Hand-over after the visit to a vineyard-machinery dealer. He rents machines to growers and services them from one van, so he wants few kinds of spare and repairs in the row with hand tools. He asks for a self-driving, battery-electric towing cart with its own trailer: spot spraying one week, carrying picking crates the next.

- Volume: 30 trains a year.
- Load: 300 kg on the trailer, besides the empty sprayer. Without the sprayer, the bed takes three 600 x 400 mm crates side by side (1,200 x 600 mm).
- Speed: 5 km/h on grass. Loaded, it climbs 8 degrees all day and 13 degrees briefly.
- Supply: 36 V, like his chargers. Four hours on level ground, loaded half the time. The drive draws 1.7 kW at its steady rating.
- Rows: at most 1.2 m wide, and 1.0 m high to pass under the leaves.
- Row ends: a half-turn with the front axle on a 2 m radius, trailer coupled.
- Ground: all the cart's wheels stay down with one on a 100 mm hump.
- Empty train: at most 220 kg, for his tail lift.
- It must also pull his other trailers, which have 50 mm ball couplings to ISO 1103.
- It carries his 85-litre tank, 865 x 340 x 335 mm, sprays the ground beneath, and feeds a hand lance.
- Mud, dust, spray liquid and rain all year.
- People work close by. It needs a stop by hand and by radio, and must stand on a 13 degree slope without power. A trailer that breaks loose must stop itself. A dead machine must still roll out of the row by hand.

Aim for a works cost of 24,000 euros a train. We are a small fabrication shop: there is no money for moulds or press tools, and one fitter builds each train.

---

**What the hill asks for**

I budget 172 kg for the empty train, but size the drive for 195 kg so that growth is covered. Loaded, that is 495 kg. With rolling resistance of 8% on grass, the pull is 495 x 9.81 x 0.08 = 390 N on the level, 1,060 N on 8 degrees and 1,470 N on 13 degrees.

**Decisions**

1. **The trailer drives too.** A 100 kg cart at a friction of 0.6 grips with about 590 N, little more than half of what 8 degrees needs. Ballast would eat the 220 kg limit. So the trailer's two wheels are driven, under the load that gives them grip.

2. **Geared motors inside all six wheels.** The cart's 100 mm motor gives 2.7 N m. Through a 10:1 planetary set at 95% that is 25 N m at the wheel. Without gears, the same motor would need about 160 mm of stack instead of 17, and the rim is only 88 mm between its flanges. The trailer's motors have 28 mm stacks and give 42 N m. Steady pull is 4 x 25 / 0.165 + 2 x 42 / 0.183 = 1,065 N. Housings, axles, gears, brakes and castings are common to all six, which serves both the cost aim and the dealer's van. The stronger trailer motors and brakes asked for below will cost some of that, as their housings, shafts and covers must be longer. Each wheel unplugs at a sealed connector.

3. **A steered rear axle, not skid steering.** Scrubbing the cart round takes a difference of 0.6 x 981 x 0.4 / 0.335 = 700 N between its sides, more than its whole steady pull, and tears the grass. With 800 mm wheelbase and 30 degrees of inner lock, the front axle turns on 800 / tan 30 + 198 = 1,584 mm. One self-locking 1,500 N actuator pushes the left arm, and a tie rod moves the right. The actuator's lever is 45 to 68 mm over the travel, so it gives 68 to 102 N m. One wheel at peak thrust while the other slips needs 333 N x 0.137 m = 46 N m.

4. **The same axle rocks.** It swings 10 degrees each way on a 25 mm stainless pin, so one rear wheel can stand 670 x sin 10 = 116 mm above the other without springs. Rubber buffers touch at about 103 mm and end the travel. The pivot is 278 mm above ground, so that a side pull on the ball has little lever.

5. **Aluminium cart, steel trailer.** The tub is welded mainly from 3 and 4 mm 5052 sheet, an estimated 22 kg with deck, rails and pods. The same parts in steel would weigh 64 kg and take a 195 kg train past the limit. The trailer is S235 tube, which is cheaper, and the mass limit still allows it.

6. **The bed lies between its wheels.** Its floor is about 310 mm above ground at the axle, below the tops of the 366 mm tyres. The bed's middle is 35 mm ahead of the axle, so an even 300 kg adds only 300 x 35 / 1,960 = 5 kg to the ball. A loaded wheel carries about 1.7 kN, 114 mm outside its hanger. That puts 194 N m on the 50 x 50 x 2.5 axle tube, or 29 MPa. A 35 x 1.6 bed side alone, overhanging 719 mm, sees 250 N m and 115 MPa; the side gates help it.

7. **A cranked drawbar.** The ball stands 518 mm up, over the deck, while the 45 x 3 square tube has to pass under the bed. Two mitred kinks lift it 160 mm. Bolted fish plates cover the welds, and sleeves keep the bolts from crushing the tube.

8. **Eyes on two struts.** Stereo cameras, computer and receivers sit in a head from 680 to 832 mm, over the nose and under the leaves. The antennas stand on top of its ASA lid.

9. **One controller board, used four times.** It runs the cart, trailer, pump and valves, each time in the same sealed box. At 120 boxes a year, printed PA12 avoids a mould.

10. **Power off means brakes on.** The stop loop drops contactors and brake relays, and each relay also opens the drives' safe torque off. Unplugging or tearing the trailer's lead does the same on the trailer. A bayonet would hold its plug until the lead tore, so magnets hold it on a shallow cone instead: it comes off at 80 N straight up, or at 80 x 12 / 39 = 25 N from the side. Each 5 N m brake holds 50 N m at its wheel. The trailer then holds 2 x 50 / 0.183 = 546 N and the cart its grip of 0.6 x 981 x cos 13 = 573 N, against 1,092 N on 13 degrees.

**Making**

- Hub shells and covers: sand-cast A356, then turned. Patterns are affordable at 180 a year; die-casting tools are not. Each cover's drum gets draft, and its bearing and seal seats are cut in one chucking.
- Motor housings, shields, stub axles, rotor hubs and rim rings: turned 6061.
- Tub, pods, head and boxes: laser-cut and folded sheet. The pivot bores are reamed in line after welding.
- Rear beam: milled from 6061 plate.
- Trailer and drawbar: sawn tube and laser-cut plate, MIG welded and powder coated.
- Bought: motors, gear sets, brakes, bearings, tyres, packs, drives, actuator, ball, coupler, pump, valves, cameras, and the loose safety chain, which isn't drawn.

**Cables and hoses**

- Each cable from the rear bay enters the tub through its own gland. Cables enter the pods through sealed entry frames.
- Power climbs the left strut; data and the stop loop climb the right.
- The trailer's lead hangs slack at the ball and runs inside the drawbar, under the sleeves.
- Two nozzles look down through the bed mesh; two valves end in couplings for a lance. Unsprayed liquid returns to the tank.

**Assembly and service**

1. Weld and coat the frames.
2. Build six hubs on the bench.
3. Build the rear axle complete with wheels and steering; lift it in, shim it and pin it.
4. Bolt on the front wheels, the upper screws through access holes, then plug the holes.
5. Fit drives, power plate and battery; then deck and hitch; then struts and head.
6. Fit the trailer's wheels, drawbar, boxes and sprayer; couple up and test every stop with the wheels raised.

To change a tyre, let the air out, unbolt and unplug the wheel, and unscrew the rim ring on its inner side. The motor stays shut.

**Check against the brief**

- 300 kg: not yet shown. Standing level and spread over the bed, it puts up to (300 + 77) / 2 = 189 kg on tyres rated 200 kg, with the changes below, to be weighed. A load centre 11 x 928 / 300 = 34 mm to one side uses that up, so the tyre maker must allow more at 5 km/h, or stronger tyres be fitted. The frame in ruts has to be worked out, as twice the load brings a bed side alone to 230 of its 235 MPa; it and the mesh floor are to be tested.
- Bed: met, 1,466 x 716 mm clear.
- 5 km/h: met, 80 rpm at the cart's wheels against 120.
- 8 degrees all day: **missed on grass**. The pull on the ball lightens the front axle. The other four motors reach their rating at about 7 degrees and run some 17% over it at 8. The trailer's motors must add at least 0.17 x 762 = 130 N between them, 28% more than now. That takes longer housings and a drive for 20 A a motor instead of 15; to be tested on grass. The climb also drains the trailer's pack: its motors then take (459 + 130) x 1.39 / 0.87 = 940 W and the lead brings 180 W, so its 0.4 kWh lasts about half an hour, and the lead needs over two hours to refill it. That isn't all day: a larger pack or a stronger feed through the lead has to be worked out, then tested on the slope.
- 13 degrees briefly: to be tested. Peak pull is about 1,080 + 573 = 1,650 N against 1,470 N.
- 36 V: met by packs, motors and charge socket; whether his chargers suit lithium is still to be asked.
- 1.7 kW: to be tested. 1,065 N at 5 km/h is 1.48 kW at the ground, which leaves 0.22 kW for losses. The trailer's stronger motors could raise that pull to 1,195 N, so the controller must cap the steady draw at 1.7 kW.
- Four hours: to be tested in a day's spraying. A mean pull of 270 N at 5 km/h takes 1.5 kWh at the ground, or 1.7 kWh from the packs at 87% efficiency. Brake coils (90 W) and the head's electronics (about 70 W) take 0.6 kWh more, and the 200 W pump 0.8 kWh, which makes 3.1 kWh. The packs hold 3.2 + 0.4 = 3.6 kWh, enough for 0.1 kWh more in stronger brake coils and a tenth spare. A 55 Ah battery in the cart would leave them at 2.4 kWh, 0.7 short. The tub is full, so the 90 Ah battery has to keep to 330 x 240 x 180 mm and 18 kg: its 180 cells of 5 Ah and 70 g weigh 12.6 kg, which leaves 5.4 kg for case, board and leads. The trailer's pack gets 5 A through the lead, or 0.7 kWh in four hours. With its own 0.4 kWh that feeds the pump and the trailer's brakes (0.9 kWh) but little more, so on level ground the controller must leave most of the pull to the cart's wheels: 390 N loaded, against a steady 4 x 25 / 0.165 = 606 N and a grip of 590 N.
- Width and height: met, about 1,075 and 882 mm. The trailer's longer hubs have 125 mm of width to grow into.
- Half-turn on 2 m: the steering reaches 1.6 m; with the trailer, to be tested. A steady 2 m circle would fold the hitch to about 85 degrees, past its 80, so the controller must straighten up after the half-turn.
- 100 mm hump: met, but only just. The buffers touch at about 103 mm (98 mm at full lock), and beyond that they take load off the lower wheel. At full lock a 100 mm hump squeezes one by 0.5 mm, or 200 N, which takes 200 x 160 / 670 = 48 N off a wheel that carries about 245 N.
- Mass: 172 kg budgeted, 195 kg allowed for; to be weighed. The changes asked for here take it to some 177 kg: about 5 kg of motors, brakes and reserve batteries, nearly all on the trailer. A larger trailer pack would come on top of that, and of the load on the trailer's tyres.
- Ball and tank: both fit (50 mm to ISO 1103; 865 x 340 mm on a bed of 1,466 x 716 mm). Pulling his other trailers is to be tested, as the ball stands 518 mm up and only the cart then drives. On 13 degrees it holds only 573 / (9.81 x sin 13) = 260 kg, itself included, and climbs with only 573 / (9.81 x (sin 13 + 0.08 cos 13)) = 193 kg. A trailer without brakes can't stop itself if it breaks loose, so a safety chain comes with each cart, to tie it to the two eye bolts on the tail, and it must weigh well under 160 kg with its load, or under 93 kg to climb there; a heavier one needs brakes in the stop loop. The dealer has still to say what his trailers weigh, and whether a chain will do.
- Ground spray and lance: provided for; to be tested.
- Mud and rain: sealed units, glands and gaskets; to be tested.
- Stops: button, radio and trailer lead provided; to be tested.
- Trailer breaking loose: **missed on 13 degrees when loaded**. With its sprayer it is budgeted at 72 kg. Its brakes alone hold 546 N, against (300 + 72) x 9.81 x sin 13 = 821 N. The lead's plug pulls off from any side and so drops the brakes; that is to be tested. The trailer needs 10 N m brakes, which take more room but hold 2 x 100 / 0.183 = 1,093 N, against 832 N once it is 5 kg heavier.
- Standing on 13 degrees: little in hand; to be tested on wet grass. The trailer's stronger brakes raise the hold from 1,119 to 1,666 N.
- Rolling by hand: **missed with a flat battery**, unless a charger or spare pack feeds the brake coils. Otherwise key switches release the brakes; to be tested loaded, as it takes 390 N on level grass. That is too much for one person: the load must come off first, or the dealer agree that two push. Each vehicle needs a small reserve battery for its release alone, live only while its key is turned.
- Cost: not costed; parts and hours must be priced before release. Common hubs and boards, steel tube and tool-free sheet work serve it.
- Repairs in the row, and one fitter a train: not shown. A wheel change with hand tools and the rear axle's lift are to be tried.

Other weak spots: with 20 degrees of pitch, 20 of roll and about 63 of yaw together, a fish plate touches a rear tyre; to 15 degrees of pitch all clears, so the plate must be trimmed or the pitch stopped there. The motor connector's 35 A peak and the gear set's backlash (0.06 mm or more) must be confirmed when ordering. So must the gear set's 110 N m peak on the trailer, as a new 10 N m brake can grip harder than its nominal 100 N m at the wheel.

**Not yet safe on the slope**

The model that follows doesn't have the trailer's stronger motors, their 20 A drive and the 10 N m brakes, nor the two reserve batteries, nor more supply for the trailer's climbs. The longer housings, shafts and covers have still to be worked out, and so have the batteries' places, charging and wiring. All of these changes must be made before it is released.

design.py (build123d, millimetres) builds the pieces and their assembly, and ends with product, the parts list, where each made piece names the folder of its shop programs. Its other words: bodies: what moves as one, the first standing still; joins: how the copies of a body hold; joints: a tree, each at 0 in the pose drawn; stops: copies that meet at the end of a range; loops: pins that close a linkage; couples: gears, screws, belts and cables; rolls: how it runs on the floor; cables: drawn only; order: each copy with the way it comes from, and how far; show: about six seconds of the product at work; along: threaded on before the wire is fixed; carries: the load of its use; yearly: how many are made in a year; spec: the ratings, loads, sizes and flows of such a product; drives: what moves each axis; tools: tool points with their payload; tolerances: datums, sizes and fits that matter, by piece. Part 1 of 5:

FILE: design.py
"""Vineyard towing rover with its powered mesh trailer and spot-sprayer tank.

Rover frame: x forward from the steered rear axle, y to the left, z up from the ground.
Trailer frame: x forward from the hitch ball's centre, z square to the bed.
Hub frame: z outboard from the tyre's middle plane.
"""

import math
from functools import cache

from build123d import *


# ---- Stance
WHEELBASE, TRACK = 800, 670
TYRE_R, TYRE_W, TYRE_PITCHES = 165, 115, 40
KNOBBLY_R, KNOBBLY_W, KNOBBLY_PITCHES = 183, 145, 20  # 145/70-6
STEER_RIGHT = -17
YAW, PITCH = -63.5, 4
YAW_RANGE, TILT_RANGE, ROCK_RANGE, LOCK_INNER = 80, 20, 10, 30

# ---- Hub motor
SEAT_R, RIM_R, SEAT_Z, RIM_Z = 76.2, 91, 44, 50  # 6 inch rim: bead seat 152.4
DISH_Z, VALVE_R = 32, 63.5
VALVE_THREAD, AIR_Z, AIR_D = 8, 22.6, 2.5
SHELL_BORE_R, RING_Z, GEAR_W, RING_SCREW_R = 68, 6, 10, 64.5
SUN_TEETH, PLANET_TEETH, RING_TEETH = 12, 54, 120  # module 1
PLANET_ORBIT, PLANET_PIN = (SUN_TEETH + PLANET_TEETH) / 2, 10
POST_ORBIT, POST_D, POST_SEAT, POST_SCREW_Z = 43, 16, 1.5, 16
POST_SEAT_D, POST_POSITION = POST_D + 0.1, 0.03  # the posts are bought, so their play comes off the housing
CARRIER_Z, OUTER_BEARING_Z, INNER_BEARING_Z, SEAL_Z, END_FLOAT = 17, 26, -96, -103, 0.3
OUTER_SEAT_R, INNER_SEAT_R, SEAL_R = 39.97 / 2, 77.95 / 2, 36  # P7 seats, which stay tight to over 80 C
CAN_R, CAN_Z, CAN_WALL_Z, CAN_SCREW_R = 59, -75, -4, 54.5
STATOR_R, STATOR_TOP, END_TURNS, GAP_R, ROTOR_R = 50, -12, 6, 37.5, 31
STACK, LONG_STACK = 17, 28  # the trailer's motors are the long ones, as its wheels carry three quarters of the loaded train
SHIELD_R, SHIELD_Z, SHIELD_T, REAR_BEARING_Z, WAVE_GAP = 50.5, -53, 5, -50, 1.4
BRAKE_D, BRAKE_T, BRAKE_SCREW_R, BRAKE_BORE_R, BRAKE_SQUARE, BRAKE_HUB_L = 83.5, 17, 37, 16, 22, 10
SHAFT_D, KEY, KEY_FLOOR, KEYWAY_TO, ROTOR_KEY, BRAKE_KEY = 12, 4, 3.5, 7.8, (25, -23), (10, -58.5)  # DIN 6885 keys: length and middle
LEAD_R, LEAD_D, LEAD_ANGLES, PHASE_D, MOTOR_CABLE = 46, 5.5, (0, 90, 180, 270), 2.6, 10
FLANGE_Z, SHOULDER_Z, AXLE_END_Z, SOCKET_THREAD, MOTOR_PLUG_L = -85, -104, -108, 10, 92
SOCKET_NECK, SOCKET_COLLAR, SOCKET_FLATS, SOCKET_L = 20, (24.5, 9), 22, 28  # M20 x 1.5 single-hole mount
COUPLING_D, COUPLING_THREAD, COUPLING_NUT, MOTOR_PLUG_D = 23, 10, (28, 20), 26  # M23 x 1 hybrid motor connector
INSERT_D, INSERT_L, MOTOR_PINS = 19, 13, [(3, 2, 3.5), (12, 1, 7.8)]  # phase and signal pins: count, diameter, orbit
AXLE_PILOT, AXLE_SCREW, AXLE_SINK, AXLE_BORE, JOURNAL_R = 25, 16, 18, SOCKET_NECK - 1.5, 29.98
COVER_Z, COVER_R, COVER_SCREW_R, RIM_RING_Z, ORING_Z, GROOVE_R, GROOVE_W = -48, 76, 72, -52, -40, 66.4, 2.8
TORQUE_PLATE, TORQUE_T, TORQUE_BOLT, FLANGE_T = 100, 10, 36, 8

# ---- Tub
TUB_Y, SIDE_T, SKIN_T, SKIN_BEND = 150, 4, 3, 4
INNER_Y = TUB_Y - SIDE_T
FLOOR_Z, TOP_Z, TAIL_Z, ARCH_Z = 135, 367, 205, 292
TAIL_X, PANEL_X, PANEL_T = -105, -55, 6
BULKHEAD_X, BROW_X, CHIN_X, NOSE_X, NOSE_Z = 200, 680, 875, 930, 287
BAR = 20
BAR_Y, BAR_Z = INNER_Y - BAR / 2, TOP_Z - BAR
GRAB_X, GRAB_Z, GRAB_D, RIB_T = -90, 353, 16, 8
LAMP_Y, LAMP_Z, LAMP_SCREW = 85, 297, 48
EYE_Y, EYE_Z = 112, 254
POWER_KNOB_AT, SOCKETS_AT = (-36, 258), [(22, 232), (-58, 222)]
ISOLATOR_AT, ISOLATOR_STUD, RELEASE_AT = (210, -35), (15, -50), (210, 45)  # on the nose plate
GLAND_Z, GLAND_YS, MOTOR_GLAND = 318, [-105, -70, -35, 35, 70, 105, 131], (52, 160)  # one cable each
LOOM_Z, LOOM_D, ENTRY_X, ENTRY_SLOT, ENTRY_SCREW, ENTRY_T = 333, 24, 365, (166, 16), (91, 9), 12  # sealed cable entries from the tub into the pods
LEFT_ENTRIES = {"rear motor": (292, MOTOR_CABLE), "plus": (310, 7), "minus": (324, 7), "link": (336, 4), "brakes": (347, 5), "front motor": (364, MOTOR_CABLE), "logic": (380, 4)}  # x and diameter
ENTRIES = LEFT_ENTRIES | {"coils": (390, 4), "actuator": (400, 5), "right lamp": (410, 4.5), "left lamp": (420, 4.5), "service": (430, 4.5), "lead": (440, 4)}
BLANK_D, DRAIN_XS = 16, (222, 850)
AXLE_TUBE, AXLE_WALL, AXLE_PORT_Y, AXLE_PORT_D = 50, 4, 70, LOOM_D
FRONT_PLATE_Y = TRACK / 2 + SHOULDER_Z - TORQUE_T
GASKET_T, GASKET_GAP, DECK_T = 3, 2, 3  # washers in the foam stop the squeeze at a third
DECK_Z = TOP_Z + GASKET_GAP + DECK_T
HATCH, HATCH_AT, HATCH_RIM, HATCH_SCREWS = (100, 220), 84, 26, [(u, v) for u in (-64, 64) for v in (-122, 0, 122)]  # over the fuses
HATCH_GASKET_T, HATCH_GAP = 2, 1.5  # the rivet nuts' heads stop the squeeze at a quarter
DECK_WIDE_X, DECK_WIDE_Y, DECK_LIP = 200, 250, 20
RAIL_W, RAIL_T, RAIL_X0, RAIL_X1, RAIL_SINK = 50, 12, 0, 660, 18
DECK_SCREW_X, RAIL_SCREW_XS, HITCH_BOLT_XS = -21, (90, 630), (215, 410)
LEAD_SOCKET = (485, 70)  # for the trailer's lead, on the open deck
STOP_T, STOP_BOLTS, STOP_SLOT, STOP_SINK = 20, [(26, 327), (42, 306)], 20, 4

# ---- Pods, struts and head
POD_X, POD_Y, POD_Z, POD_TOP, POD_FOOT = 434, 350, 196, 203, 185  # half lengths at top and foot
POD_CHAMFER, COVER_T, COVER_BEND, POD_BLOCK_ZS = 17, 2, 2, (222, 322)
POD_LEAN = math.degrees(math.atan2(POD_TOP - POD_FOOT, TOP_Z - SKIN_T / 2 - POD_Z - COVER_T))
BLOCK, BLOCK_L, BLOCK_HOLE = 20, 36, 8
POD_PLUG_AT, POD_LUG_AT, POD_LUG = (398, 224), (338, 340), (52, 26)
SHELF_T = 8
STRUT_W, STRUT_T, STRUT_WALL, STRUT_LEAN, STRUT_Y, STRUT_X = 90, 40, 3, 30, 240, 549
PLUG_T, PLUG_SCREW, STRUT_PORT, BARB_ROOM = 12, 30, LOOM_D, LOOM_D + 2
HEAD_Z, HEAD_TOP, HEAD_Y, HEAD_CHAMFER = 680, 832, 312, (15, 19)
HEAD_REAR, HEAD_FRONT, HEAD_LEAN, HEAD_CHIN = 524, 906, 6, 42  # faces at half height
HEAD_MID = (HEAD_Z + HEAD_TOP) / 2
STRUT_RISE = HEAD_Z - TOP_Z - 2 * PLUG_T
STRUT_L = STRUT_RISE / math.cos(math.radians(STRUT_LEAN))
STRUT_TOP_X = STRUT_X + STRUT_RISE * math.tan(math.radians(STRUT_LEAN))
REAR_BLOCKS, FRONT_BLOCKS = (-46, 36), (-6, 36)  # heights above the head's middle
LID_X, LID_L, LID_W, LID_T, LID_SCREW = 720, 160, 556, 10, (68, 266)
PUCK_X, PUCK_Y, MAST_X = 713, 214, 752
CONSOLE_U, CONSOLE_W, CONSOLE_SCREWS = -172, 166, [(u, -38) for u in (-70, 70)]
BROW_SCREWS, BROW_SEAT = [(u, 43) for u in (-72, 0, 72)], 17  # along the console's top edge
CONSOLE_SIDE = [(52, 0), (52, 14), (-30, 66), (-52, 40), (-52, 0)]  # up, out
BEZEL_W, BEZEL_H, BEZEL_T, BEZEL_SCREW, WINDOW = 120, 46, 12, 54, (96, 30)
BEZEL_THREAD, GLASS_T, LID_CHAMFER = 7, 2, 2
FAN_U, FAN_V, FAN_SCREW = 186, 6, 25
ESTOP_X, ESTOP_Z = 712, 782
TRAY_X0, TRAY_X1, TRAY_Y, TRAY_T = 575, 770, 275, 4
CHIN_SENSOR_X, CHIN_SCREW_X, VINE_CAMERA_X, VINE_CAMERA_Y = 770, 40, 800, 222
CHIN_LOOK, CHIN_FACE = 50, 50  # the sensor's lenses look so many degrees ahead of straight down, over the nose
SCREEN_LEAD, GROMMET_D = (560, 150), 12  # where the screen's lead enters the head's floor

# ---- Rear beam and steering
BEAM_Z, BEAM_W, BEAM_H, BEAM_END, BEAM_CHAMFER, HUMP_R = 231, 36, 49.4, 16, 4, 32
PIVOT_Z, PIVOT_D, PIVOT_WALL, PIVOT_TUBE = 278, 25, 3, 45  # high, so that a side pull on the ball has little lever
PIVOT_BUSH, KINGPIN_BUSH, BEAM_THREAD = 28, 18, 20
HANGER_X, HANGER_T, KEEPER_R, KEEPER_T, WEB_T = 19.8, 10, 26, 4, 8
SHIM_D, SHIM_T = 35, 2  # DIN 988 rings, 0 to 4 thick as the welded hangers ask, set the end play to 0.6
PIVOT_ENDS = (-BEAM_W / 2, BULKHEAD_X - HANGER_T - SHIM_T - HANGER_X + BEAM_W / 2)
KINGPIN_Y, KINGPIN_D = 198, 16
BUFFER_D, BUFFER_H, BUFFER_STUD, BUFFER_SQUEEZE = 30, 15, 20, 3  # squeezed so far at the end of the range, it bears 1200 N
UPRIGHT_Y, UPRIGHT_W, UPRIGHT_FOOT, UPRIGHT_Z = FRONT_PLATE_Y - KINGPIN_Y, 44, 60, (124, 270)
ARM_Z, ARM_T, EAR_Z, EAR_T = 195, 10, 257, 8
ARM_L, ARM_PUSH, ARM_ANGLE = 100, 68, 14
ANCHOR_AT, ANCHOR_SCREW, ANCHOR_T, RAM_Z, TIE_Z, TIE_D = (66, -90), 32, 10, 215.5, 186, 16
RAM_PIN_D, RAM_PIN_HOLE, RAM_PIN_L, RAM_PIN_TOP, TIE_HOLE = 12, 12.2, 27, RAM_Z + 9.5, 10.2
TIE_L = 2 * (KINGPIN_Y - ARM_L * math.sin(math.radians(ARM_ANGLE)))
ROD_END_REACH = 30  # ball's centre to the tie rod's end

# ---- Hitch
BALL_X, BALL_D = 165, 50  # ISO 1103 ball with an M20 shank
HITCH_X0, HITCH_X1, HITCH_Y, HITCH_T = 195, 430, 156, 6
HITCH_BEAM, HITCH_WALL, HITCH_REAR, HITCH_FRONT, HITCH_PIN_X = 75, 5, 125, 458, 413
HITCH_CORNER, HITCH_MITRE, HITCH_START, HITCH_PIN_Z = 8, -45, HITCH_REAR + HITCH_BEAM / 2, 8
HITCH_Z = DECK_Z + RAIL_T + HITCH_T
BALL_RISE, BALL_SHANK = 53, 68
BALL_Z = HITCH_Z + HITCH_BEAM + BALL_RISE

# ---- Trailer
BED_FRONT, BED_L, BED_Y, BED_Z = -1165, 1520, 385, -108
BED_REAR, BED_X = BED_FRONT - BED_L, BED_FRONT - BED_L / 2
FRAME, FRAME_WALL, GATE, GATE_WALL = 35, 1.6, 25, 1.2
BED_TOP = BED_Z + FRAME
LOW_RAIL_Z, TOP_RAIL_Z, GATE_PLATE_W, GATE_PLATE_T = -53.5, 132.5, 62, 2
GATE_OPENING = TOP_RAIL_Z - LOW_RAIL_Z - GATE
GATE_PITCH, FLOOR_PITCH, MESH_STRAND, MESH_T = (52, 34), (66, 38.4), 3, 2
STRAP_XS, BOX_BEARER_X, REAR_BEARER_X = (-1661, -2057), -1380, -2370
TRAILER_AXLE_X, TRAILER_AXLE_WALL = -1960, 2.5
TRAILER_AXLE_Z = (KNOBBLY_R - BALL_Z - TRAILER_AXLE_X * math.sin(math.radians(PITCH))) / math.cos(math.radians(PITCH))
TRAILER_PLATE_Y = BED_Y - FRAME
DRAWBAR, DRAWBAR_WALL, NECK_DIP, CRANK = 45, 3, 3, 29  # the neck dips 3 degrees toward the ball
NECK_START, NECK_L, TONGUE_END = 105, 565, -1720
TONGUE_Z = BED_Z - DRAWBAR / 2
HIGH_KINK = (-NECK_L * math.cos(math.radians(NECK_DIP)), NECK_L * math.sin(math.radians(NECK_DIP)))
CRANK_L = (HIGH_KINK[1] - TONGUE_Z) / math.sin(math.radians(CRANK))
LOW_KINK = (HIGH_KINK[0] - CRANK_L * math.cos(math.radians(CRANK)), TONGUE_Z)
FISH_T, FISH_L, FISH_BOLTS, COUPLER_BOLTS = 6, 110, (36, 88), (128, 187)
CHEEK_T, CHEEK_BOLT_X, CHEEK_SPACERS, LATCH_X, LATCH_Z = 4, -1150, [(-1150, -86), (-1097, -86)], -1000, -44
SPACER_D, SPACER_WALL, SLEEVE_HOLE, HITCH_SPACER_D, HITCH_SPACER_WALL = 18, 3.5, 18.25, 22, 4.5
FORK_PLAY, CHEEK_SPACER_PLAY, HITCH_SPACER_PLAY = 1, 0.5, 0.8  # room for the coats and for the tubes' tolerance, which the bolts take up
FORK_GAP = DRAWBAR + FORK_PLAY
GATE_FOOT = (60, 20, LOW_RAIL_Z - GATE / 2 - BED_TOP)  # over the axle, so that the side gates help to carry the bed
MODULE_PLATE_T, MODULE_RISE = 5, 33  # the trailer's controller stands on the axle
LASHING_XS, REFLECTOR_X, LOW_LASHING_X = (-1225, -1971, -2590), -2223, -1779
BOX_X, BOX_Y, BOX_L, BOX_W, BOX_H, BOX_SCREW = -1520, 200, 360, 170, 58, (90, 102)
BOX_GLANDS, BOX_UNIT_X, CLINCH_HOLE = [(27 * (k - 2.5), -21 - 20 * (k % 2)) for k in range(6)], 70, 6.4
BOX_RELAY_AT, BOX_RELEASE_AT, RELEASE_L = (-125, 58), (-62, -38), 20  # in the left box
SKID_T, SKID_X0, SKID_X1, SKID_Y, SKID_NOSE_Y = 5, -2345, -1437, (-318, 208), 70
SKID_Z = BED_TOP + MESH_T + SKID_T
TANK_X0, TANK_X1, TANK_Y, TANK_TAPER, TANK_NOSE_Y = -2300, -1437, 170, -1580, 55
TANK_SHOULDER, TANK_TOP, TANK_TOP_Y, TANK_WAIST, TANK_WALL, TANK_GROOVE = 212, 268, 115, -6, 4, 4
CAP_X, CAP_D, CLIP_XS, CRADLE_SLOT_XS = -2175, 94, (-2155, -1886), range(-2260, -1600, 92)
TOP_PORT, NOSE_PORT_Z, TANK_OUTLET = (-1815, -62), 40, (-100, -35)
CAP_BOSS, RAMP_SPAN, RAMP_RISE, RAMP_SLOTS = (130, 5), (18, 176), 11, (45, 97, 149)
NOSE_ANGLE = math.degrees(math.atan2(TANK_Y + 2 - TANK_NOSE_Y, TANK_X1 - TANK_TAPER + 5))
VALVE_XS, OUTLET_YS, OUTLET_Z, BARB_L, COIL_RAIL = (-66, -22, 22, 66), (-30, -48, -46, -46), 16, 22, (92, 44)
NOZZLES = [(BED_X - 6 * FLOOR_PITCH[0], s * 4 * FLOOR_PITCH[1]) for s in (-1, 1)]  # each looks down through a diamond of the floor
FOOT_T, HOSE_LINE = 7.3, (-286, 22)  # pump to valves: y, and height over the skid
STRAP_W, STRAP_T, STRAP_BOLT_Y, STRAP_HEEL, STRAP_BEND, STRAP_CLAMP_T = 30, 1, 192, 14, 3, 5
STRAP_PAD, STRAP_GAP = (28, 200, 5), 3.3  # foam under each strap, squeezed by a third
MODULE_XS, MODULE_Y, PUMP_AT, VALVES_AT = (-2112, -1996), -216, (-2262, -262), (-2060, -292)
MODULE_W, MODULE_D, MODULE_H, MODULE_EAR, MODULE_EAR_T, MODULE_LID_SCREW = 82, 35, 128, 49, 5.5, (34, 57)
MODULE_LUG, LUG_W, LUG_H = (43, 19), 10, 10  # four more lid screws, so that none is over 68 from the next
MODULE_WALL, MODULE_BOARD_Z, MODULE_GASKET_T, MODULE_GAP, COLLAR_D = 3, 11, 3, 2, 5  # collars stop the squeeze at a third
HEADER_Y, HEADER_BODY, HEADER_SCREW, PLUG_TOP, LED_AT = 20, (14, 38), 28, 32, (35, -16)
MODULE_TOP = MODULE_D + MODULE_GAP + MODULE_WALL
BOARD_L, BOARD_W, BOARD_T, BOARD_HOLE = 100, 70, 1.6, (45, 30)
PLUGS = {"supply": (-31, 27), "bus in": (-12, 28), "bus out": (3, 28), "sensors": (26, 28), "stop loop": (-31, -28), "outputs": (12, -28)}  # on the board

# ---- Bought units: length, width, height, and half the spacing of the screws in their base
DRIVE = (150, 100, 40, 65, 40)
CONVERTER = (70, 110, 32, 0, MODULE_EAR)
CONTACTOR = (60, 48, 58, 22, 0)
FUSE_BLOCK = (44, 110, 34, 0, 45)
RELAY = (56, 36, 26, 20, 0)
COMPUTER = (130, 110, 58, 50, 40)
RECEIVER = (90, 62, 26, 35, 0)
TRAILER_PACK = (200, 150, 52, 65, 40)
CHIN_SENSOR = (130, 140, 52, 45, 0)
VINE_CAMERA = (44, 40, 46, 14, 0)
PACK_X, PACK = 425, (330, 240, 180)
PACK_POST_X, PACK_POST_D, PACK_POST_H, PAD_T, CLAMP_T = 178, 20, 25, 3, 6
DRIVE_AT, CONTROL_AT, EAR_FOOT = (350, 252), (530, 262), 4  # on the tub's sides, in the pods
POWER_X, POWER_Y, POWER_Z = 632, 100, FLOOR_Z + SKIN_T + BLOCK
POWER_UNITS = {"Contactor": ((730, -55), CONTACTOR), "Fuse block": ((735, 50), FUSE_BLOCK), "Brake relay": ((655, -55), RELAY)}
FUSE_ROWS = {-11: ("logic in", "traction in", "return", "battery", "charge", "brakes"), 11: ("main", "right", "left", "logic", "trailer", "steering")}
STUDS = {"Contactor": {"in": (-12, 0), "out": (12, 0)}, "Fuse block": {name: (x, 18 * (k - 2.5)) for x, row in FUSE_ROWS.items() for k, name in enumerate(row)}}
HEAD_UNITS = {"Vision computer": (645, 0), "Satellite receiver": (655, 135), "Radio modem": (655, -135)}

CLEAR = {3: 3.4, 4: 4.5, 5: 5.5, 6: 6.6, 8: 9, 10: 11, 12: 13, 20: 21}
RIVET_HOLE = {6: 9, 10: 13}
COARSE = {3: 0.5, 4: 0.7, 5: 0.8, 6: 1, 8: 1.25, 10: 1.5, 12: 1.75}
UP, DOWN, FORE, AFT, LEFT, RIGHT = (0, 0, 1), (0, 0, -1), (1, 0, 0), (-1, 0, 0), (0, 1, 0), (0, -1, 0)
SIDES, CUT, KEEP = (-1, 1), Mode.SUBTRACT, Mode.INTERSECT


# ---- Sketches and features


def polar(r, angle):
    return r * math.cos(math.radians(angle)), r * math.sin(math.radians(angle))


def ring_of(r, count, start=0):
    return [polar(r, start + 360 * k / count) for k in range(count)]


def grid_of(a, b, at=(0, 0)):
    return sorted({(at[0] + i * a, at[1] + j * b) for i in SIDES for j in SIDES})


def flat(z):
    return Plane.XY.offset(z)


def side(y):
    """Upright along the machine: sketches in x and z, normal to the right."""
    return Plane.XZ.offset(-y)


def across(x):
    """Upright across the machine: sketches in y and z, normal forward."""
    return Plane.YZ.offset(x)


def outline(points):
    """A face through corners (u, v), or (u, v, radius) where they are rounded."""
    face = Face(Wire.make_polygon([p[:2] for p in points]))
    for p in points:
        if len(p) > 2 and p[2]:
            face = face.fillet_2d(p[2], [face.vertices().sort_by_distance(p[:2])[0]])
    return face


def rectangle(u0, u1, v0, v1, r=0):
    return [(u0, v0, r), (u1, v0, r), (u1, v1, r), (u0, v1, r)]


def band(line, width, r=0):
    """Corners of a strip about a middle line; r is the inside radius of its bends."""
    ways = [(Vector(b) - Vector(a)).normalized() for a, b in zip(line, line[1:])]
    edges = {1: [], -1: []}
    for k, point in enumerate(line):
        before, after = ways[max(k - 1, 0)], ways[min(k, len(ways) - 1)]
        mitre = Vector(-before.Y - after.Y, before.X + after.X) / (1 + before.dot(after))
        turn = before.cross(after).Z
        for hand, corners in edges.items():
            corner = Vector(point) + mitre * (hand * width / 2)
            corners.append((corner.X, corner.Y, r and abs(turn) > 1e-6 and r + width * (turn * hand < 0)))
    return edges[-1] + edges[1][::-1]


def prism(plane, points, depth, mode=Mode.ADD):
    """Extrudes an outline along the plane's normal."""
    extrude(plane * outline(points), depth, dir=plane.z_dir, mode=mode)


def rods(plane, centres, d, depth, mode=Mode.ADD):
    """Extrudes circles along the plane's normal."""
    extrude([plane * Pos(*c) * Face(Wire.make_circle(d / 2)) for c in centres], depth, dir=plane.z_dir, mode=mode)


def holes(plane, centres, d, depth):
    rods(plane, centres, d, depth, CUT)


def blind_taps(plane, centres, d, depth):
    """Tapped holes, drilled three pitches deeper than their thread."""
    holes(plane, centres, d, depth)
    holes(plane, centres, d - COARSE[d], depth + math.copysign(3 * COARSE[d], depth))


def turned(profile, mode=Mode.ADD):
    """Revolves a half section (radius, z) about z."""
    revolve(Plane.XZ * outline(profile), Axis.Z, mode=mode)


def box_tube(w, h, wall, x0, x1, r=None):
    """Hollow section along x, w wide and h high."""
    r = 2 * wall if r is None else r
    prism(across(x0), rectangle(-w / 2, w / 2, -h / 2, h / 2, r), x1 - x0)
    prism(across(x0), rectangle(wall - w / 2, w / 2 - wall, wall - h / 2, h / 2 - wall, max(r - wall, 0)), x1 - x0, CUT)


def mitred_tube(w, h, wall, length, start=0, end=0, r=None):
    """Hollow section from x = 0; a positive mitre leans the top of that end toward +x."""
    box_tube(w, h, wall, -2 * h, length + 2 * h, r)
    a, b = (h * math.tan(math.radians(mitre)) for mitre in (start, end))
    prism(side(w), [(-a, -h), (length - b, -h), (length + b, h), (a, h)], 2 * w, KEEP)


def axle_seat(plane):
    """A stub axle's pilot hole, and its four screws countersunk in this face of the plate."""
    holes(plane, [(0, 0)], AXLE_PILOT, -TORQUE_T)
    with Locations([Location(plane) * Pos(*at) for at in AXLE_SCREWS]):
        CounterSinkHole(CLEAR[8] / 2, AXLE_SINK / 2, counter_sink_angle=90)


def leaning(x, way, lean):
    """The outer face of the head's rear or front wall: u to the right of whoever faces it, v up."""
    run, drop = polar(1, lean)
    return Plane((x, 0, HEAD_MID), x_dir=(0, way, 0), z_dir=(way * run, 0, -drop))


REAR_WALL, FRONT_WALL = leaning(HEAD_REAR, -1, HEAD_LEAN), leaning(HEAD_FRONT, 1, HEAD_LEAN / 2)
BLOCK_U = HEAD_Y - COVER_T - BLOCK / 2
HEAD_BLOCKS = [(wall, s * BLOCK_U, v) for wall, heights in ((REAR_WALL, REAR_BLOCKS), (FRONT_WALL, FRONT_BLOCKS)) for s in SIDES for v in heights]
CLIP_V, CLIP_LOOP = 60, (17, 7)  # the screw at the top of the rear wall, which holds a cable clip


def wall_point(wall, u, v, out=0):
    return wall.from_local_coords((u, v, out))


def block_screw(v):
    """Heights of a corner block's two screws: the one through the wall is nearer the head's edge."""
    edge = math.copysign(BLOCK_HOLE, v)
    return v + edge, v - edge


def pod_block(end, z):
    """Place of a corner block inside a pod's end wall, about the pod's middle."""
    x = POD_FOOT + (z - POD_Z - COVER_T) * math.tan(math.radians(POD_LEAN)) - (BLOCK + SKIN_T) / 2 / math.cos(math.radians(POD_LEAN))
    return Pos(end * x, POD_Y - COVER_T - BLOCK / 2, z) * Rot(0, end * POD_LEAN, 0)


POD_SCREWS = [((at := (pod_block(end, z) * Pos(0, 0, -BLOCK_HOLE)).position).X, at.Z) for end in SIDES for z in POD_BLOCK_ZS]


# ---- Hub motor: turned pieces
# Each bearing is tight on the ring that turns and slides on the other, so nothing is pressed through the balls. The wheel's seats stay tight to 85 C.
# The rim ring holds the tyre: let the air out before it comes off. The tyre then slides over the cover, which stays shut.

RING_SCREWS, CAN_SCREWS, AXLE_SCREWS = ring_of(RING_SCREW_R, 6, 30), ring_of(CAN_SCREW_R, 8), grid_of(AXLE_SCREW, AXLE_SCREW)
RIM_SCREWS, COVER_SCREWS = ring_of(COVER_SCREW_R, 6, 30), ring_of(COVER_SCREW_R, 3)
HUB_SHELL = [(0, 44), (31, 44, 6), (36, 35, 3), (54, 35, 4), (57, DISH_Z, 4), (71, DISH_Z, 2.5), (71, 43, 2), (76, 46, 3), (82, 46, 3), (85, RIM_Z), (RIM_R - 1, RIM_Z), (RIM_R, RIM_Z - 1), (RIM_R, SEAT_Z + 1),
             (RIM_R - 1, SEAT_Z), (SEAT_R, SEAT_Z), (SEAT_R, 1 - SEAT_Z), (SEAT_R - 0.6, -SEAT_Z), (SHELL_BORE_R + 0.5, -SEAT_Z), (SHELL_BORE_R, 1.2 - SEAT_Z), (SHELL_BORE_R, RING_Z + GEAR_W),
             (61.5, RING_Z + GEAR_W), (61.5, CARRIER_Z + 0.5), (56, CARRIER_Z + 0.5), (56, OUTER_BEARING_Z), (20.5, OUTER_BEARING_Z), (OUTER_SEAT_R, OUTER_BEARING_Z + 0.5),
             (OUTER_SEAT_R, OUTER_BEARING_Z + 12), (17, OUTER_BEARING_Z + 12), (17, 39.5), (0, 39.5)]


@cache
def make_hub_shell():
    with BuildPart() as shell:
        turned(HUB_SHELL)
        blind_taps(flat(-SEAT_Z), RIM_SCREWS, 4, 14)
        blind_taps(flat(-SEAT_Z), COVER_SCREWS, 3, 8)
        blind_taps(flat(RING_Z + GEAR_W), RING_SCREWS, 3, 8)
        blind_taps(flat(DISH_Z), [(VALVE_R, 0)], 6, -VALVE_THREAD)
        holes(across(VALVE_R), [(0, AIR_Z)], AIR_D, RIM_R - VALVE_R)  # from the valve into the tyre, between its beads
    return shell.part


BOSS_Z = INNER_BEARING_Z + 10
HUB_COVER = [(SEAL_R + 0.5, SEAL_Z), (44, SEAL_Z), (45, -96, 2), (65.2, -96, 6), (66.1, COVER_Z), (COVER_R - 0.05, COVER_Z), (COVER_R - 0.05, -SEAT_Z), (SHELL_BORE_R - 0.03, -SEAT_Z), (SHELL_BORE_R - 0.03, -36.5),
             (SHELL_BORE_R - 0.5, -36), (62, -36), (61, -91, 2), (45.2, -91, 2), (45, BOSS_Z), (39.5, BOSS_Z), (INNER_SEAT_R, BOSS_Z - 0.5), (INNER_SEAT_R, INNER_BEARING_Z), (SEAL_R - 0.01, INNER_BEARING_Z),
             (SEAL_R - 0.01, SEAL_Z + 0.5)]


@cache
def make_hub_cover():
    with BuildPart() as cover:
        turned(HUB_COVER)
        turned(rectangle(GROOVE_R, 70, ORING_Z - GROOVE_W / 2, ORING_Z + GROOVE_W / 2), CUT)  # O-ring groove
        holes(flat(-SEAT_Z), RIM_SCREWS, CLEAR[4], COVER_Z + SEAT_Z)
        holes(flat(-SEAT_Z), COVER_SCREWS, CLEAR[3], COVER_Z + SEAT_Z)
    return cover.part


RIM_RING = [(67.2, RIM_RING_Z), (80, RIM_RING_Z), (82, -RIM_Z), (RIM_R - 1, -RIM_Z), (RIM_R, 1 - RIM_Z), (RIM_R, -1 - SEAT_Z), (RIM_R - 1, -SEAT_Z), (COVER_R + 0.5, -SEAT_Z), (COVER_R, -0.5 - SEAT_Z),
            (COVER_R, COVER_Z), (67.2, COVER_Z)]


@cache
def make_rim_ring():
    with BuildPart() as ring:
        turned(RIM_RING)
        holes(flat(RIM_RING_Z), RIM_SCREWS, CLEAR[4], COVER_Z - RIM_RING_Z)
        holes(flat(RIM_RING_Z), COVER_SCREWS, CLEAR[6], COVER_Z - RIM_RING_Z)  # clear of the cover's own screws
    return ring.part


PILOT_R, RECESS_Z = AXLE_PILOT / 2 - 0.025, CAN_Z - 2
STUB_AXLE = [(AXLE_BORE / 2, AXLE_END_Z), (PILOT_R - 0.5, AXLE_END_Z), (PILOT_R, AXLE_END_Z + 0.5), (PILOT_R, SHOULDER_Z), (JOURNAL_R - 0.6, SHOULDER_Z), (JOURNAL_R, SHOULDER_Z + 1.2), (JOURNAL_R, BOSS_Z + END_FLOAT),
             (32.5, BOSS_Z + END_FLOAT), (32.5, FLANGE_Z), (CAN_R, FLANGE_Z), (CAN_R, CAN_Z), (SHIELD_R - 0.075, CAN_Z), (SHIELD_R - 0.075, CAN_Z + 1.5), (SHIELD_R - 0.5, CAN_Z + 2),
             (46, CAN_Z + 2), (46, RECESS_Z), (AXLE_BORE / 2 + 3, RECESS_Z), (AXLE_BORE / 2, RECESS_Z - 3)]


@cache
def make_stub_axle():
    """Its whole 60 mm end face is screwed to the plate, and stays shut to 550 N m; a loaded trailer wheel gives 175."""
    with BuildPart() as axle:
        turned(STUB_AXLE)
        holes(flat(AXLE_END_Z), [(0, 0)], SOCKET_NECK, SOCKET_THREAD + 3)
        blind_taps(flat(SHOULDER_Z), AXLE_SCREWS, 8, 17)
        holes(flat(FLANGE_Z), CAN_SCREWS, CLEAR[4], CAN_Z - FLANGE_Z)
    return axle.part


POSTS = ring_of(POST_ORBIT, 3, 60)
MOTOR_HOUSING = [(SHIELD_R + 0.5, CAN_Z), (CAN_R, CAN_Z), (CAN_R, RING_Z - 2), (CAN_R - 2, RING_Z), (12, RING_Z), (12, CAN_WALL_Z + 8), (14.005, CAN_WALL_Z + 8), (14.005, CAN_WALL_Z + 0.5), (14.5, CAN_WALL_Z),
                 (48, CAN_WALL_Z), (48, STATOR_TOP), (STATOR_R + 0.03, STATOR_TOP), (STATOR_R + 0.03, SHIELD_Z + SHIELD_T), (SHIELD_R, SHIELD_Z + SHIELD_T), (SHIELD_R, CAN_Z + 0.5)]


@cache
def make_motor_housing():
    with BuildPart() as housing:
        turned(MOTOR_HOUSING)
        blind_taps(flat(CAN_Z), CAN_SCREWS, 4, 12)
        holes(flat(CAN_WALL_Z), POSTS, 5, RING_Z - CAN_WALL_Z)
        holes(flat(RING_Z), POSTS, POST_SEAT_D, -POST_SEAT)  # centres the planet carrier
    return housing.part


SHIELD_TOP, WAVE_Z, LEADS = REAR_BEARING_Z + 8, REAR_BEARING_Z - WAVE_GAP, [polar(LEAD_R, angle) for angle in LEAD_ANGLES]
BEARING_SHIELD = [(11, SHIELD_Z), (BRAKE_D / 2 + 0.05, SHIELD_Z), (BRAKE_D / 2 + 0.05, SHIELD_Z - 1), (SHIELD_R + 0.045, SHIELD_Z - 1), (SHIELD_R + 0.045, SHIELD_Z + SHIELD_T - 0.5), (SHIELD_R - 0.3, SHIELD_Z + SHIELD_T),
                  (19, SHIELD_Z + SHIELD_T), (19, SHIELD_TOP), (14.5, SHIELD_TOP), (14.005, SHIELD_TOP - 0.5), (14.005, WAVE_Z), (11, WAVE_Z)]


@cache
def make_bearing_shield():  # its recess centres the brake
    with BuildPart() as shield:
        turned(BEARING_SHIELD)
        holes(flat(SHIELD_Z), ring_of(BRAKE_SCREW_R, 3, 60), 3, SHIELD_T)
        holes(flat(SHIELD_Z - 1), LEADS, LEAD_D, SHIELD_T + 1)  # one for each phase, one for the sensors
    return shield.part


ROTOR_BORE_R, ROTOR_Z, ROTOR_HOLE = SHAFT_D / 2 - 0.01, STATOR_TOP - LONG_STACK, 16
ROTOR_HUB = [(ROTOR_BORE_R + 0.4, SHIELD_TOP), (8.5, SHIELD_TOP), (11.5, ROTOR_Z), (ROTOR_R - 0.5, ROTOR_Z), (ROTOR_R - 0.02, ROTOR_Z + 0.5), (ROTOR_R - 0.02, STATOR_TOP), (ROTOR_R + 2, STATOR_TOP),
             (ROTOR_R + 2, STATOR_TOP + 2), (11.5, STATOR_TOP + 2), (8.5, CAN_WALL_Z), (ROTOR_BORE_R + 0.4, CAN_WALL_Z), (ROTOR_BORE_R, CAN_WALL_Z - 0.4), (ROTOR_BORE_R, SHIELD_TOP + 0.4)]


def keyway(z0, z1):
    prism(flat(z0), rectangle(0, KEYWAY_TO, -KEY / 2, KEY / 2), z1 - z0, CUT)


@cache
def make_rotor_hub():  # takes the short magnet ring or the long one
    with BuildPart() as hub:
        turned(ROTOR_HUB)
        keyway(SHIELD_TOP, CAN_WALL_Z)
        holes(flat(SHIELD_TOP), ring_of(20, 6, 30), ROTOR_HOLE, CAN_WALL_Z - SHIELD_TOP)
    return hub.part


@cache
def make_torque_plate():
    with BuildPart() as plate:
        with BuildSketch():
            RectangleRounded(TORQUE_PLATE, TORQUE_PLATE, 12)
            with GridLocations(2 * TORQUE_BOLT, 2 * TORQUE_BOLT, 2, 2):
                Circle(4, mode=CUT)
        extrude(amount=TORQUE_T)
        axle_seat(flat(TORQUE_T))
    return plate.part


# ---- Tub: one TIG weldment

ACCESS_HOLES = grid_of(TORQUE_BOLT, 0, (WHEELBASE, TYRE_R + TORQUE_BOLT))  # for a driver on the front wheels' upper screws


@cache
def make_side_plate():
    with BuildPart() as plate:
        prism(side(SIDE_T / 2), [(TAIL_X, TAIL_Z, 12), (-32, TAIL_Z, 6), (-32, ARCH_Z, 6), (160, ARCH_Z, 20), (BULKHEAD_X - 6, 250, 20), (BULKHEAD_X - 6, FLOOR_Z, 4), (CHIN_X, FLOOR_Z, 6), (NOSE_X, TAIL_Z, 6),
                                 (NOSE_X, NOSE_Z, 4), (BROW_X, TOP_Z), (TAIL_X, TOP_Z, 6)], SIDE_T)
        half = AXLE_TUBE / 2 + 0.2
        prism(side(SIDE_T / 2), rectangle(WHEELBASE - half, WHEELBASE + half, TYRE_R - half, TYRE_R + half, 4), SIDE_T, CUT)
        with BuildSketch(side(SIDE_T / 2)):
            with Locations((ENTRY_X, LOOM_Z)):
                SlotOverall(*ENTRY_SLOT)
        extrude(amount=SIDE_T, mode=CUT)
        holes(side(SIDE_T / 2), ACCESS_HOLES, BLANK_D, SIDE_T)
        holes(side(SIDE_T / 2), STOP_BOLTS, CLEAR[8], SIDE_T)
        holes(side(SIDE_T / 2), grid_of(*DRIVE[3:], DRIVE_AT) + grid_of(0, MODULE_EAR, CONTROL_AT) + grid_of(*ENTRY_SCREW, (ENTRY_X, LOOM_Z)), 4, SIDE_T)
    return plate.part


@cache
def make_belly():
    t = SKIN_T / 2
    with BuildPart() as belly:
        prism(side(INNER_Y), band([(BULKHEAD_X + t, BAR_Z), (BULKHEAD_X + t, FLOOR_Z + t), (CHIN_X - 1, FLOOR_Z + t), (NOSE_X - t, TAIL_Z + 1), (NOSE_X - t, NOSE_Z - 4)], SKIN_T, SKIN_BEND), 2 * INNER_Y)
        holes(across(BULKHEAD_X), [(y, GLAND_Z) for y in GLAND_YS] + grid_of(MOTOR_GLAND[0], 0, (0, MOTOR_GLAND[1])), 16.2, SKIN_T)
        holes(across(BULKHEAD_X), [(0, PIVOT_Z)], PIVOT_D + 7, SKIN_T)
        holes(across(BULKHEAD_X), grid_of(KEEPER_R, 0, (0, PIVOT_Z)), CLEAR[5], SKIN_T)
        holes(flat(FLOOR_Z), [(x, 0) for x in DRAIN_XS], BLANK_D, SKIN_T)
    return belly.part


NOSE_SLOPE = math.degrees(math.atan2(TOP_Z - NOSE_Z, NOSE_X - BROW_X))


def hatch_outline(rim):
    u, v = (size / 2 + rim for size in HATCH)
    return rectangle(-u, u, -v, v, 12)


@cache
def make_nose_plate():
    with BuildPart() as plate:
        prism(flat(0), rectangle(1.2, math.hypot(NOSE_X - BROW_X, TOP_Z - NOSE_Z), -INNER_Y, INNER_Y), -SKIN_T)
        prism(flat(0).shift_origin((HATCH_AT, 0, 0)), hatch_outline(0), -SKIN_T, CUT)
        holes(flat(0).shift_origin((HATCH_AT, 0, 0)), HATCH_SCREWS, RIVET_HOLE[6], -SKIN_T)
        holes(flat(0), [ISOLATOR_AT], 22.3, -SKIN_T)
        holes(flat(0), [RELEASE_AT], 16.2, -SKIN_T)
    return plate.part


@cache
def make_hatch():
    with BuildPart() as hatch:
        prism(flat(0), hatch_outline(HATCH_RIM), SKIN_T)
        holes(flat(0), HATCH_SCREWS, CLEAR[6], SKIN_T)
    return hatch.part


@cache
def make_hatch_gasket():
    with BuildPart() as gasket:
        prism(flat(0), hatch_outline(HATCH_RIM), HATCH_GASKET_T)
        prism(flat(0), hatch_outline(0), HATCH_GASKET_T, CUT)
        holes(flat(0), HATCH_SCREWS, 13.5, HATCH_GASKET_T)
    return gasket.part


@cache
def make_top_bar():  # welded from below, so that the gasket's land stays flat
    with BuildPart() as bar:
        prism(across(PANEL_X), rectangle(-BAR / 2, BAR / 2, 0, BAR), BROW_X - PANEL_X)
        holes(flat(0), [(x, 0) for x in (DECK_SCREW_X, *RAIL_SCREW_XS)], 8, BAR)
        holes(flat(0), [(x, 0) for x in HITCH_BOLT_XS], 10, BAR)
    return bar.part


@cache
def make_cross_bar():
    with BuildPart() as bar:
        Box(BAR, 2 * (INNER_Y - BAR), BAR)
    return bar.part


@cache
def make_tail_panel():
    with BuildPart() as panel:
        prism(across(0), rectangle(-INNER_Y, INNER_Y, TAIL_Z, TOP_Z), PANEL_T)
        holes(across(0), [(s * EYE_Y, EYE_Z) for s in SIDES], CLEAR[10], PANEL_T)
        holes(across(0), [(s * LAMP_Y + k * LAMP_SCREW, LAMP_Z) for s in SIDES for k in SIDES], 4, PANEL_T)
        holes(across(0), [(s * LAMP_Y, LAMP_Z) for s in SIDES], 7, PANEL_T)
        holes(across(0), [POWER_KNOB_AT], 22.3, PANEL_T)
        holes(across(0), SOCKETS_AT, 16.2, PANEL_T)
    return panel.part


@cache
def make_tail_rib():
    with BuildPart() as rib:
        prism(side(RIB_T / 2), [(PANEL_X - PANEL_T, 270), (PANEL_X - PANEL_T, TOP_Z), (TAIL_X, TOP_Z, 6), (TAIL_X, 310, 12), (PANEL_X - PANEL_T - 12, 270, 6)], RIB_T)
    return rib.part


@cache
def make_grab_bar():
    with BuildPart() as bar:
        rods(side(INNER_Y), [(0, 0)], GRAB_D, INNER_Y - RIB_T / 2)
    return bar.part

@cache
def make_rear_hanger():
    half = [(28, PIVOT_Z - 28, 24), (62, ARCH_Z, 20), (INNER_Y, ARCH_Z), (INNER_Y, BAR_Z)]
    with BuildPart() as hanger:
        prism(across(0), [(-p[0], *p[1:]) for p in half[::-1]] + half, HANGER_T)
        for s in SIDES:
            for y0, y1 in ((14, 68), (78, 114)):  # cable ways
                prism(across(0), rectangle(s * y0, s * y1, GLAND_Z - 14, GLAND_Z + 14, 12), HANGER_T, CUT)
        holes(across(0), [(0, PIVOT_Z)], PIVOT_D, HANGER_T)
    return hanger.part


@cache
def make_front_hanger():  # lies on the bulkhead, welded all round
    with BuildPart() as hanger:
        prism(across(0), rectangle(-INNER_Y, INNER_Y, PIVOT_Z - 22, PIVOT_Z + 22), HANGER_T)
        holes(across(0), [(0, PIVOT_Z)], PIVOT_D, HANGER_T)
        holes(across(0), grid_of(KEEPER_R, 0, (0, PIVOT_Z)), 5, HANGER_T)
    return hanger.part


@cache
def make_hanger_web():  # takes the rear wheels' drag from the hanger to the tail panel
    with BuildPart() as web:
        prism(side(WEB_T / 2), rectangle(PANEL_X, -HANGER_X - HANGER_T, PIVOT_Z + 18, BAR_Z), WEB_T)
    return web.part


@cache
def make_front_axle_tube():
    half = FRONT_PLATE_Y - FLANGE_T
    with BuildPart() as tube:
        box_tube(AXLE_TUBE, AXLE_TUBE, AXLE_WALL, -half, half, AXLE_WALL)
        holes(flat(0), [(s * AXLE_PORT_Y, 0) for s in SIDES], AXLE_PORT_D, AXLE_TUBE)
    return tube.part


@cache
def make_axle_flange():
    with BuildPart() as flange:
        with BuildSketch():
            RectangleRounded(TORQUE_PLATE, TORQUE_PLATE, 12)
            Circle(17, mode=CUT)
            with GridLocations(2 * TORQUE_BOLT, 2 * TORQUE_BOLT, 2, 2):
                Circle(CLEAR[8] / 2, mode=CUT)
        extrude(amount=FLANGE_T)
    return flange.part


@cache
def make_battery_post():
    with BuildPart() as post:
        rods(flat(0), [(0, 0)], PACK_POST_D, PACK_POST_H)
        blind_taps(flat(PACK_POST_H), [(0, 0)], 8, -17)
    return post.part


@cache
def make_corner_block():
    with BuildPart() as block:
        Box(BLOCK, BLOCK, BLOCK_L)
        holes(across(-BLOCK / 2), [(0, BLOCK_HOLE)], 5, BLOCK)
        holes(side(BLOCK / 2), [(0, -BLOCK_HOLE)], 5, BLOCK)
    return block.part


def pod_frame(hand):
    """Top and end walls of a pod, about its middle; hand is 1 on the left, -1 on the right."""
    low, top, edge = POD_Z + COVER_T, TOP_Z - SKIN_T / 2, POD_Y - COVER_T
    with BuildPart() as frame:
        prism(side(TUB_Y), band([(-POD_FOOT, low + 0.5), (-POD_TOP, top), (POD_TOP, top), (POD_FOOT, low + 0.5)], SKIN_T, SKIN_BEND), TUB_Y - edge)
        knee, shoulder = edge - POD_CHAMFER, TOP_Z - SKIN_T - SKIN_BEND - 3
        prism(across(-2 * POD_TOP), [(knee, TOP_Z + 1), (knee, shoulder), (edge - 7, shoulder - 3), (edge, shoulder - 11), (POD_Y, shoulder - 11), (POD_Y, TOP_Z + 1)], 4 * POD_TOP, CUT)
        prism(across(-2 * POD_TOP), [(edge - 4, low), (edge, low + 4), (edge, low)], 4 * POD_TOP, CUT)
        strut_holes(flat(TOP_Z), (hand * (STRUT_X - POD_X), STRUT_Y), -SKIN_T, BARB_ROOM)
        holes(flat(TOP_Z), [(hand * (POD_PLUG_AT[0] - POD_X), POD_PLUG_AT[1])], BLANK_D, -SKIN_T)
    return frame.part


def strut_holes(plane, at, depth, port=STRUT_PORT):
    holes(plane, grid_of(PLUG_SCREW, 0, at), CLEAR[8], depth)
    holes(plane, [at], port, depth)


@cache
def make_left_pod_frame():
    return pod_frame(1)


@cache
def make_right_pod_frame():
    return pod_frame(-1)


@cache
def make_pod_lug():
    length, half = POD_LUG[0], POD_LUG[1] / 2
    lean = half * math.tan(math.radians(POD_LEAN))
    with BuildPart() as lug:
        prism(side(SIDE_T / 2), [(-lean, -half), (length, -half, 5), (length, half, 5), (lean, half)], SIDE_T)
    return lug.part


@cache
def make_strut_shelf():
    with BuildPart() as shelf:
        prism(flat(0), [(-62, TUB_Y), (62, TUB_Y), (62, STRUT_Y + 36, 16), (-62, STRUT_Y + 36, 16)], -SHELF_T)
        strut_holes(flat(0), (0, STRUT_Y), -SHELF_T)
    return shelf.part


@cache
def make_pod_cover():
    t, top, foot = COVER_T / 2, POD_TOP + SKIN_T / 2, POD_FOOT + SKIN_T / 2
    with BuildPart() as cover:
        prism(across(-top), band([(TUB_Y + 1, POD_Z + t), (POD_Y - t, POD_Z + t), (POD_Y - t, TOP_Z - POD_CHAMFER - 1), (POD_Y - POD_CHAMFER - t, TOP_Z - 1)], COVER_T, COVER_BEND), 2 * top)
        for s in SIDES:
            prism(side(POD_Y), [(s * foot, POD_Z), (s * foot, POD_Z + 6), (s * top, TOP_Z - POD_CHAMFER - 4), (s * top, POD_Z)], POD_Y, CUT)
        holes(side(POD_Y), POD_SCREWS, CLEAR[5], COVER_T)
    return cover.part


# ---- Deck and hitch

DECK_HOLES = [(x, s * BAR_Y) for x in (DECK_SCREW_X, *RAIL_SCREW_XS) for s in SIDES]
HITCH_HOLES = [(x, s * BAR_Y) for x in HITCH_BOLT_XS for s in SIDES]


@cache
def make_deck_gasket():
    with BuildPart() as gasket:
        prism(flat(0), rectangle(PANEL_X, BROW_X, -TUB_Y, TUB_Y), GASKET_T)
        for x0, x1 in ((PANEL_X + 10, BULKHEAD_X - 8), (BULKHEAD_X + 12, BROW_X - BAR)):
            prism(flat(0), rectangle(x0, x1, BAR + 4 - INNER_Y, INNER_Y - BAR - 4, 6), GASKET_T, CUT)
        holes(flat(0), DECK_HOLES + HITCH_HOLES, 20.2, GASKET_T)
    return gasket.part


@cache
def make_deck():
    rear, reach = PANEL_X - PANEL_T, SKIN_BEND + DECK_T
    half = [(rear, TUB_Y + 4), (DECK_WIDE_X, DECK_WIDE_Y - reach), (DECK_WIDE_X + 30, DECK_WIDE_Y - reach, 10), (BROW_X + 4, TUB_Y + 4, 10)]
    with BuildPart() as deck:
        prism(flat(0), [(p[0], -p[1], *p[2:]) for p in half] + half[::-1], -DECK_T)
        for s in SIDES:  # lips over the rear wheels
            start, end = (Vector(p[0], s * p[1]) for p in half[:2])
            along = (end - start).normalized()
            edge = Plane(start + along * 8, x_dir=Vector(-s * along.Y, s * along.X), z_dir=along * s)
            prism(edge, band([(-1, -DECK_T / 2), (reach - DECK_T / 2, -DECK_T / 2), (reach - DECK_T / 2, -DECK_LIP)], DECK_T, SKIN_BEND), s * ((end - start).length - 12))
        holes(flat(0), DECK_HOLES, CLEAR[8], -DECK_T)
        holes(flat(0), HITCH_HOLES, CLEAR[10], -DECK_T)
        holes(flat(0), [LEAD_SOCKET], 16.2, -DECK_T)
    return deck.part


@cache
def make_deck_rail():
    with BuildPart() as rail:
        prism(across(RAIL_X0), rectangle(-RAIL_W / 2, RAIL_W / 2, 0, RAIL_T), RAIL_X1 - RAIL_X0)
        with Locations([(x, 0, RAIL_T) for x in RAIL_SCREW_XS]):
            CounterSinkHole(CLEAR[8] / 2, RAIL_SINK / 2, counter_sink_angle=90)
        with Locations([(x, 0, RAIL_T) for x in HITCH_BOLT_XS]):
            Hole(CLEAR[10] / 2)
    return rail.part


@cache
def make_hitch_plate():
    with BuildPart() as plate:
        prism(flat(0), rectangle(HITCH_X0, HITCH_X1, -HITCH_Y, HITCH_Y, 8), -HITCH_T)
        holes(flat(0), HITCH_HOLES, CLEAR[10], -HITCH_T)
    return plate.part


@cache
def make_hitch_beam():
    with BuildPart() as beam:
        mitred_tube(HITCH_BEAM, HITCH_BEAM, HITCH_WALL, HITCH_FRONT - HITCH_START, HITCH_MITRE, r=HITCH_CORNER)
        holes(flat(0), [(BALL_X - HITCH_START, 0)], CLEAR[20], HITCH_BEAM)
        holes(side(HITCH_BEAM), [(HITCH_PIN_X - HITCH_START, HITCH_PIN_Z)], CLEAR[12], 2 * HITCH_BEAM)
    return beam.part


@cache
def make_hitch_spacer():
    half = (HITCH_BEAM - HITCH_SPACER_PLAY) / 2 - HITCH_WALL
    with BuildPart() as spacer:
        turned(rectangle(HITCH_SPACER_D / 2 - HITCH_SPACER_WALL, HITCH_SPACER_D / 2, -half, half))
    return spacer.part


def stop_block(hand):
    """Carries a buffer; hand is 1 on the left, -1 on the right."""
    with BuildPart() as block:
        prism(side(STOP_T / 2), [(-20, ARCH_Z, 4), (96, ARCH_Z, 4), (48, 344, 14), (-2, 344, 14)], STOP_T)
        with BuildSketch(side(hand * STOP_T / 2)):
            SlotCenterPoint((Vector(STOP_BOLTS[0]) + Vector(STOP_BOLTS[1])) / 2, STOP_BOLTS[0], STOP_SLOT)
        extrude(amount=hand * STOP_SINK, mode=CUT)
        holes(side(STOP_T / 2), STOP_BOLTS, CLEAR[8], STOP_T)
        blind_taps(flat(ARCH_Z), [(0, 0)], 8, BUFFER_STUD + 2)
    return block.part


@cache
def make_stop_block():
    return stop_block(-1)


@cache
def make_left_stop_block():
    return stop_block(1)


# ---- Rear beam and steering


PIVOT_RISE, PAD_SLOPE = PIVOT_Z - BEAM_Z, math.tan(math.radians(ROCK_RANGE))
PAD_APEX = PIVOT_RISE + (ARCH_Z - BUFFER_H + BUFFER_SQUEEZE - PIVOT_Z) / math.cos(math.radians(ROCK_RANGE))


@cache
def make_rear_beam():
    """A hump holds the pivot tube; each sloping pad lies flat under its buffer at the end of the range."""
    top, end, peak, dip = BEAM_H / 2, KINGPIN_Y + BEAM_END, PIVOT_RISE + HUMP_R * math.sqrt(2), KINGPIN_Y - 20
    half = [(end, -top), (end, top), (dip + 7, top), (dip, PAD_APEX - dip * PAD_SLOPE, 9), ((PAD_APEX - top) / PAD_SLOPE, top), (peak - top, top, 20)]
    with BuildPart() as beam:
        prism(across(-BEAM_W / 2), half + [(0, peak, HUMP_R)] + [(-p[0], *p[1:]) for p in half[::-1]], BEAM_W)
        chamfer(beam.edges().filter_by(Axis.Z), BEAM_CHAMFER)
        holes(flat(-top), grid_of(0, KINGPIN_Y), KINGPIN_BUSH, BEAM_H)
        holes(across(-BEAM_W / 2), [(0, PIVOT_RISE)], PIVOT_TUBE + 0.2, BEAM_W)
        blind_taps(flat(-top), grid_of(0, ANCHOR_SCREW, (0, ANCHOR_AT[1])), 8, BEAM_THREAD)
    return beam.part


@cache
def make_pivot_tube():  # sets the bushes 190 apart against a knock on one wheel
    (rear, front), r = PIVOT_ENDS, PIVOT_BUSH / 2
    with BuildPart() as tube:
        turned([(r + 0.5, rear), (PIVOT_TUBE / 2, rear), (PIVOT_TUBE / 2, front), (r + 0.5, front), (r, front - 0.5), (r, rear + 0.5)])
    return tube.part


PIN_L, PIN_R = BULKHEAD_X + SKIN_T + HANGER_X + HANGER_T, PIVOT_D / 2 - 0.025
PIVOT_PIN = [(PIVOT_D / 2 - PIVOT_WALL, -PIN_L), (PIN_R - 1, -PIN_L), (PIN_R, 1.5 - PIN_L), (PIN_R, 0), (PIVOT_D / 2 - PIVOT_WALL, 0)]


@cache
def make_pivot_pin():
    with BuildPart() as pin:
        turned(PIVOT_PIN)
    return pin.part


@cache
def make_pivot_keeper():  # welded over the pin's end, and bedded in sealant on the bulkhead
    with BuildPart() as keeper:
        with BuildSketch():
            SlotOverall(2 * KEEPER_R + 18, 42)
        extrude(amount=KEEPER_T)
        holes(flat(0), grid_of(KEEPER_R, 0), CLEAR[5], KEEPER_T)
    return keeper.part


KINGPIN_R, KINGPIN_L = KINGPIN_D / 2 - 0.015, EAR_Z + EAR_T - ARM_Z
KINGPIN = [(0, -KINGPIN_L), (KINGPIN_R - 0.6, -KINGPIN_L), (KINGPIN_R, 1.5 - KINGPIN_L), (KINGPIN_R, 0), (12, 0), (12, 5.5), (11.5, 6), (0, 6)]


@cache
def make_kingpin():
    with BuildPart() as pin:
        turned(KINGPIN)
    return pin.part


@cache
def make_actuator_pin():  # plug-welded from below
    with BuildPart() as pin:
        rods(flat(0), [(0, 0)], RAM_PIN_D, -RAM_PIN_L)
        blind_taps(flat(0), [(0, 0)], 6, -10)
    return pin.part
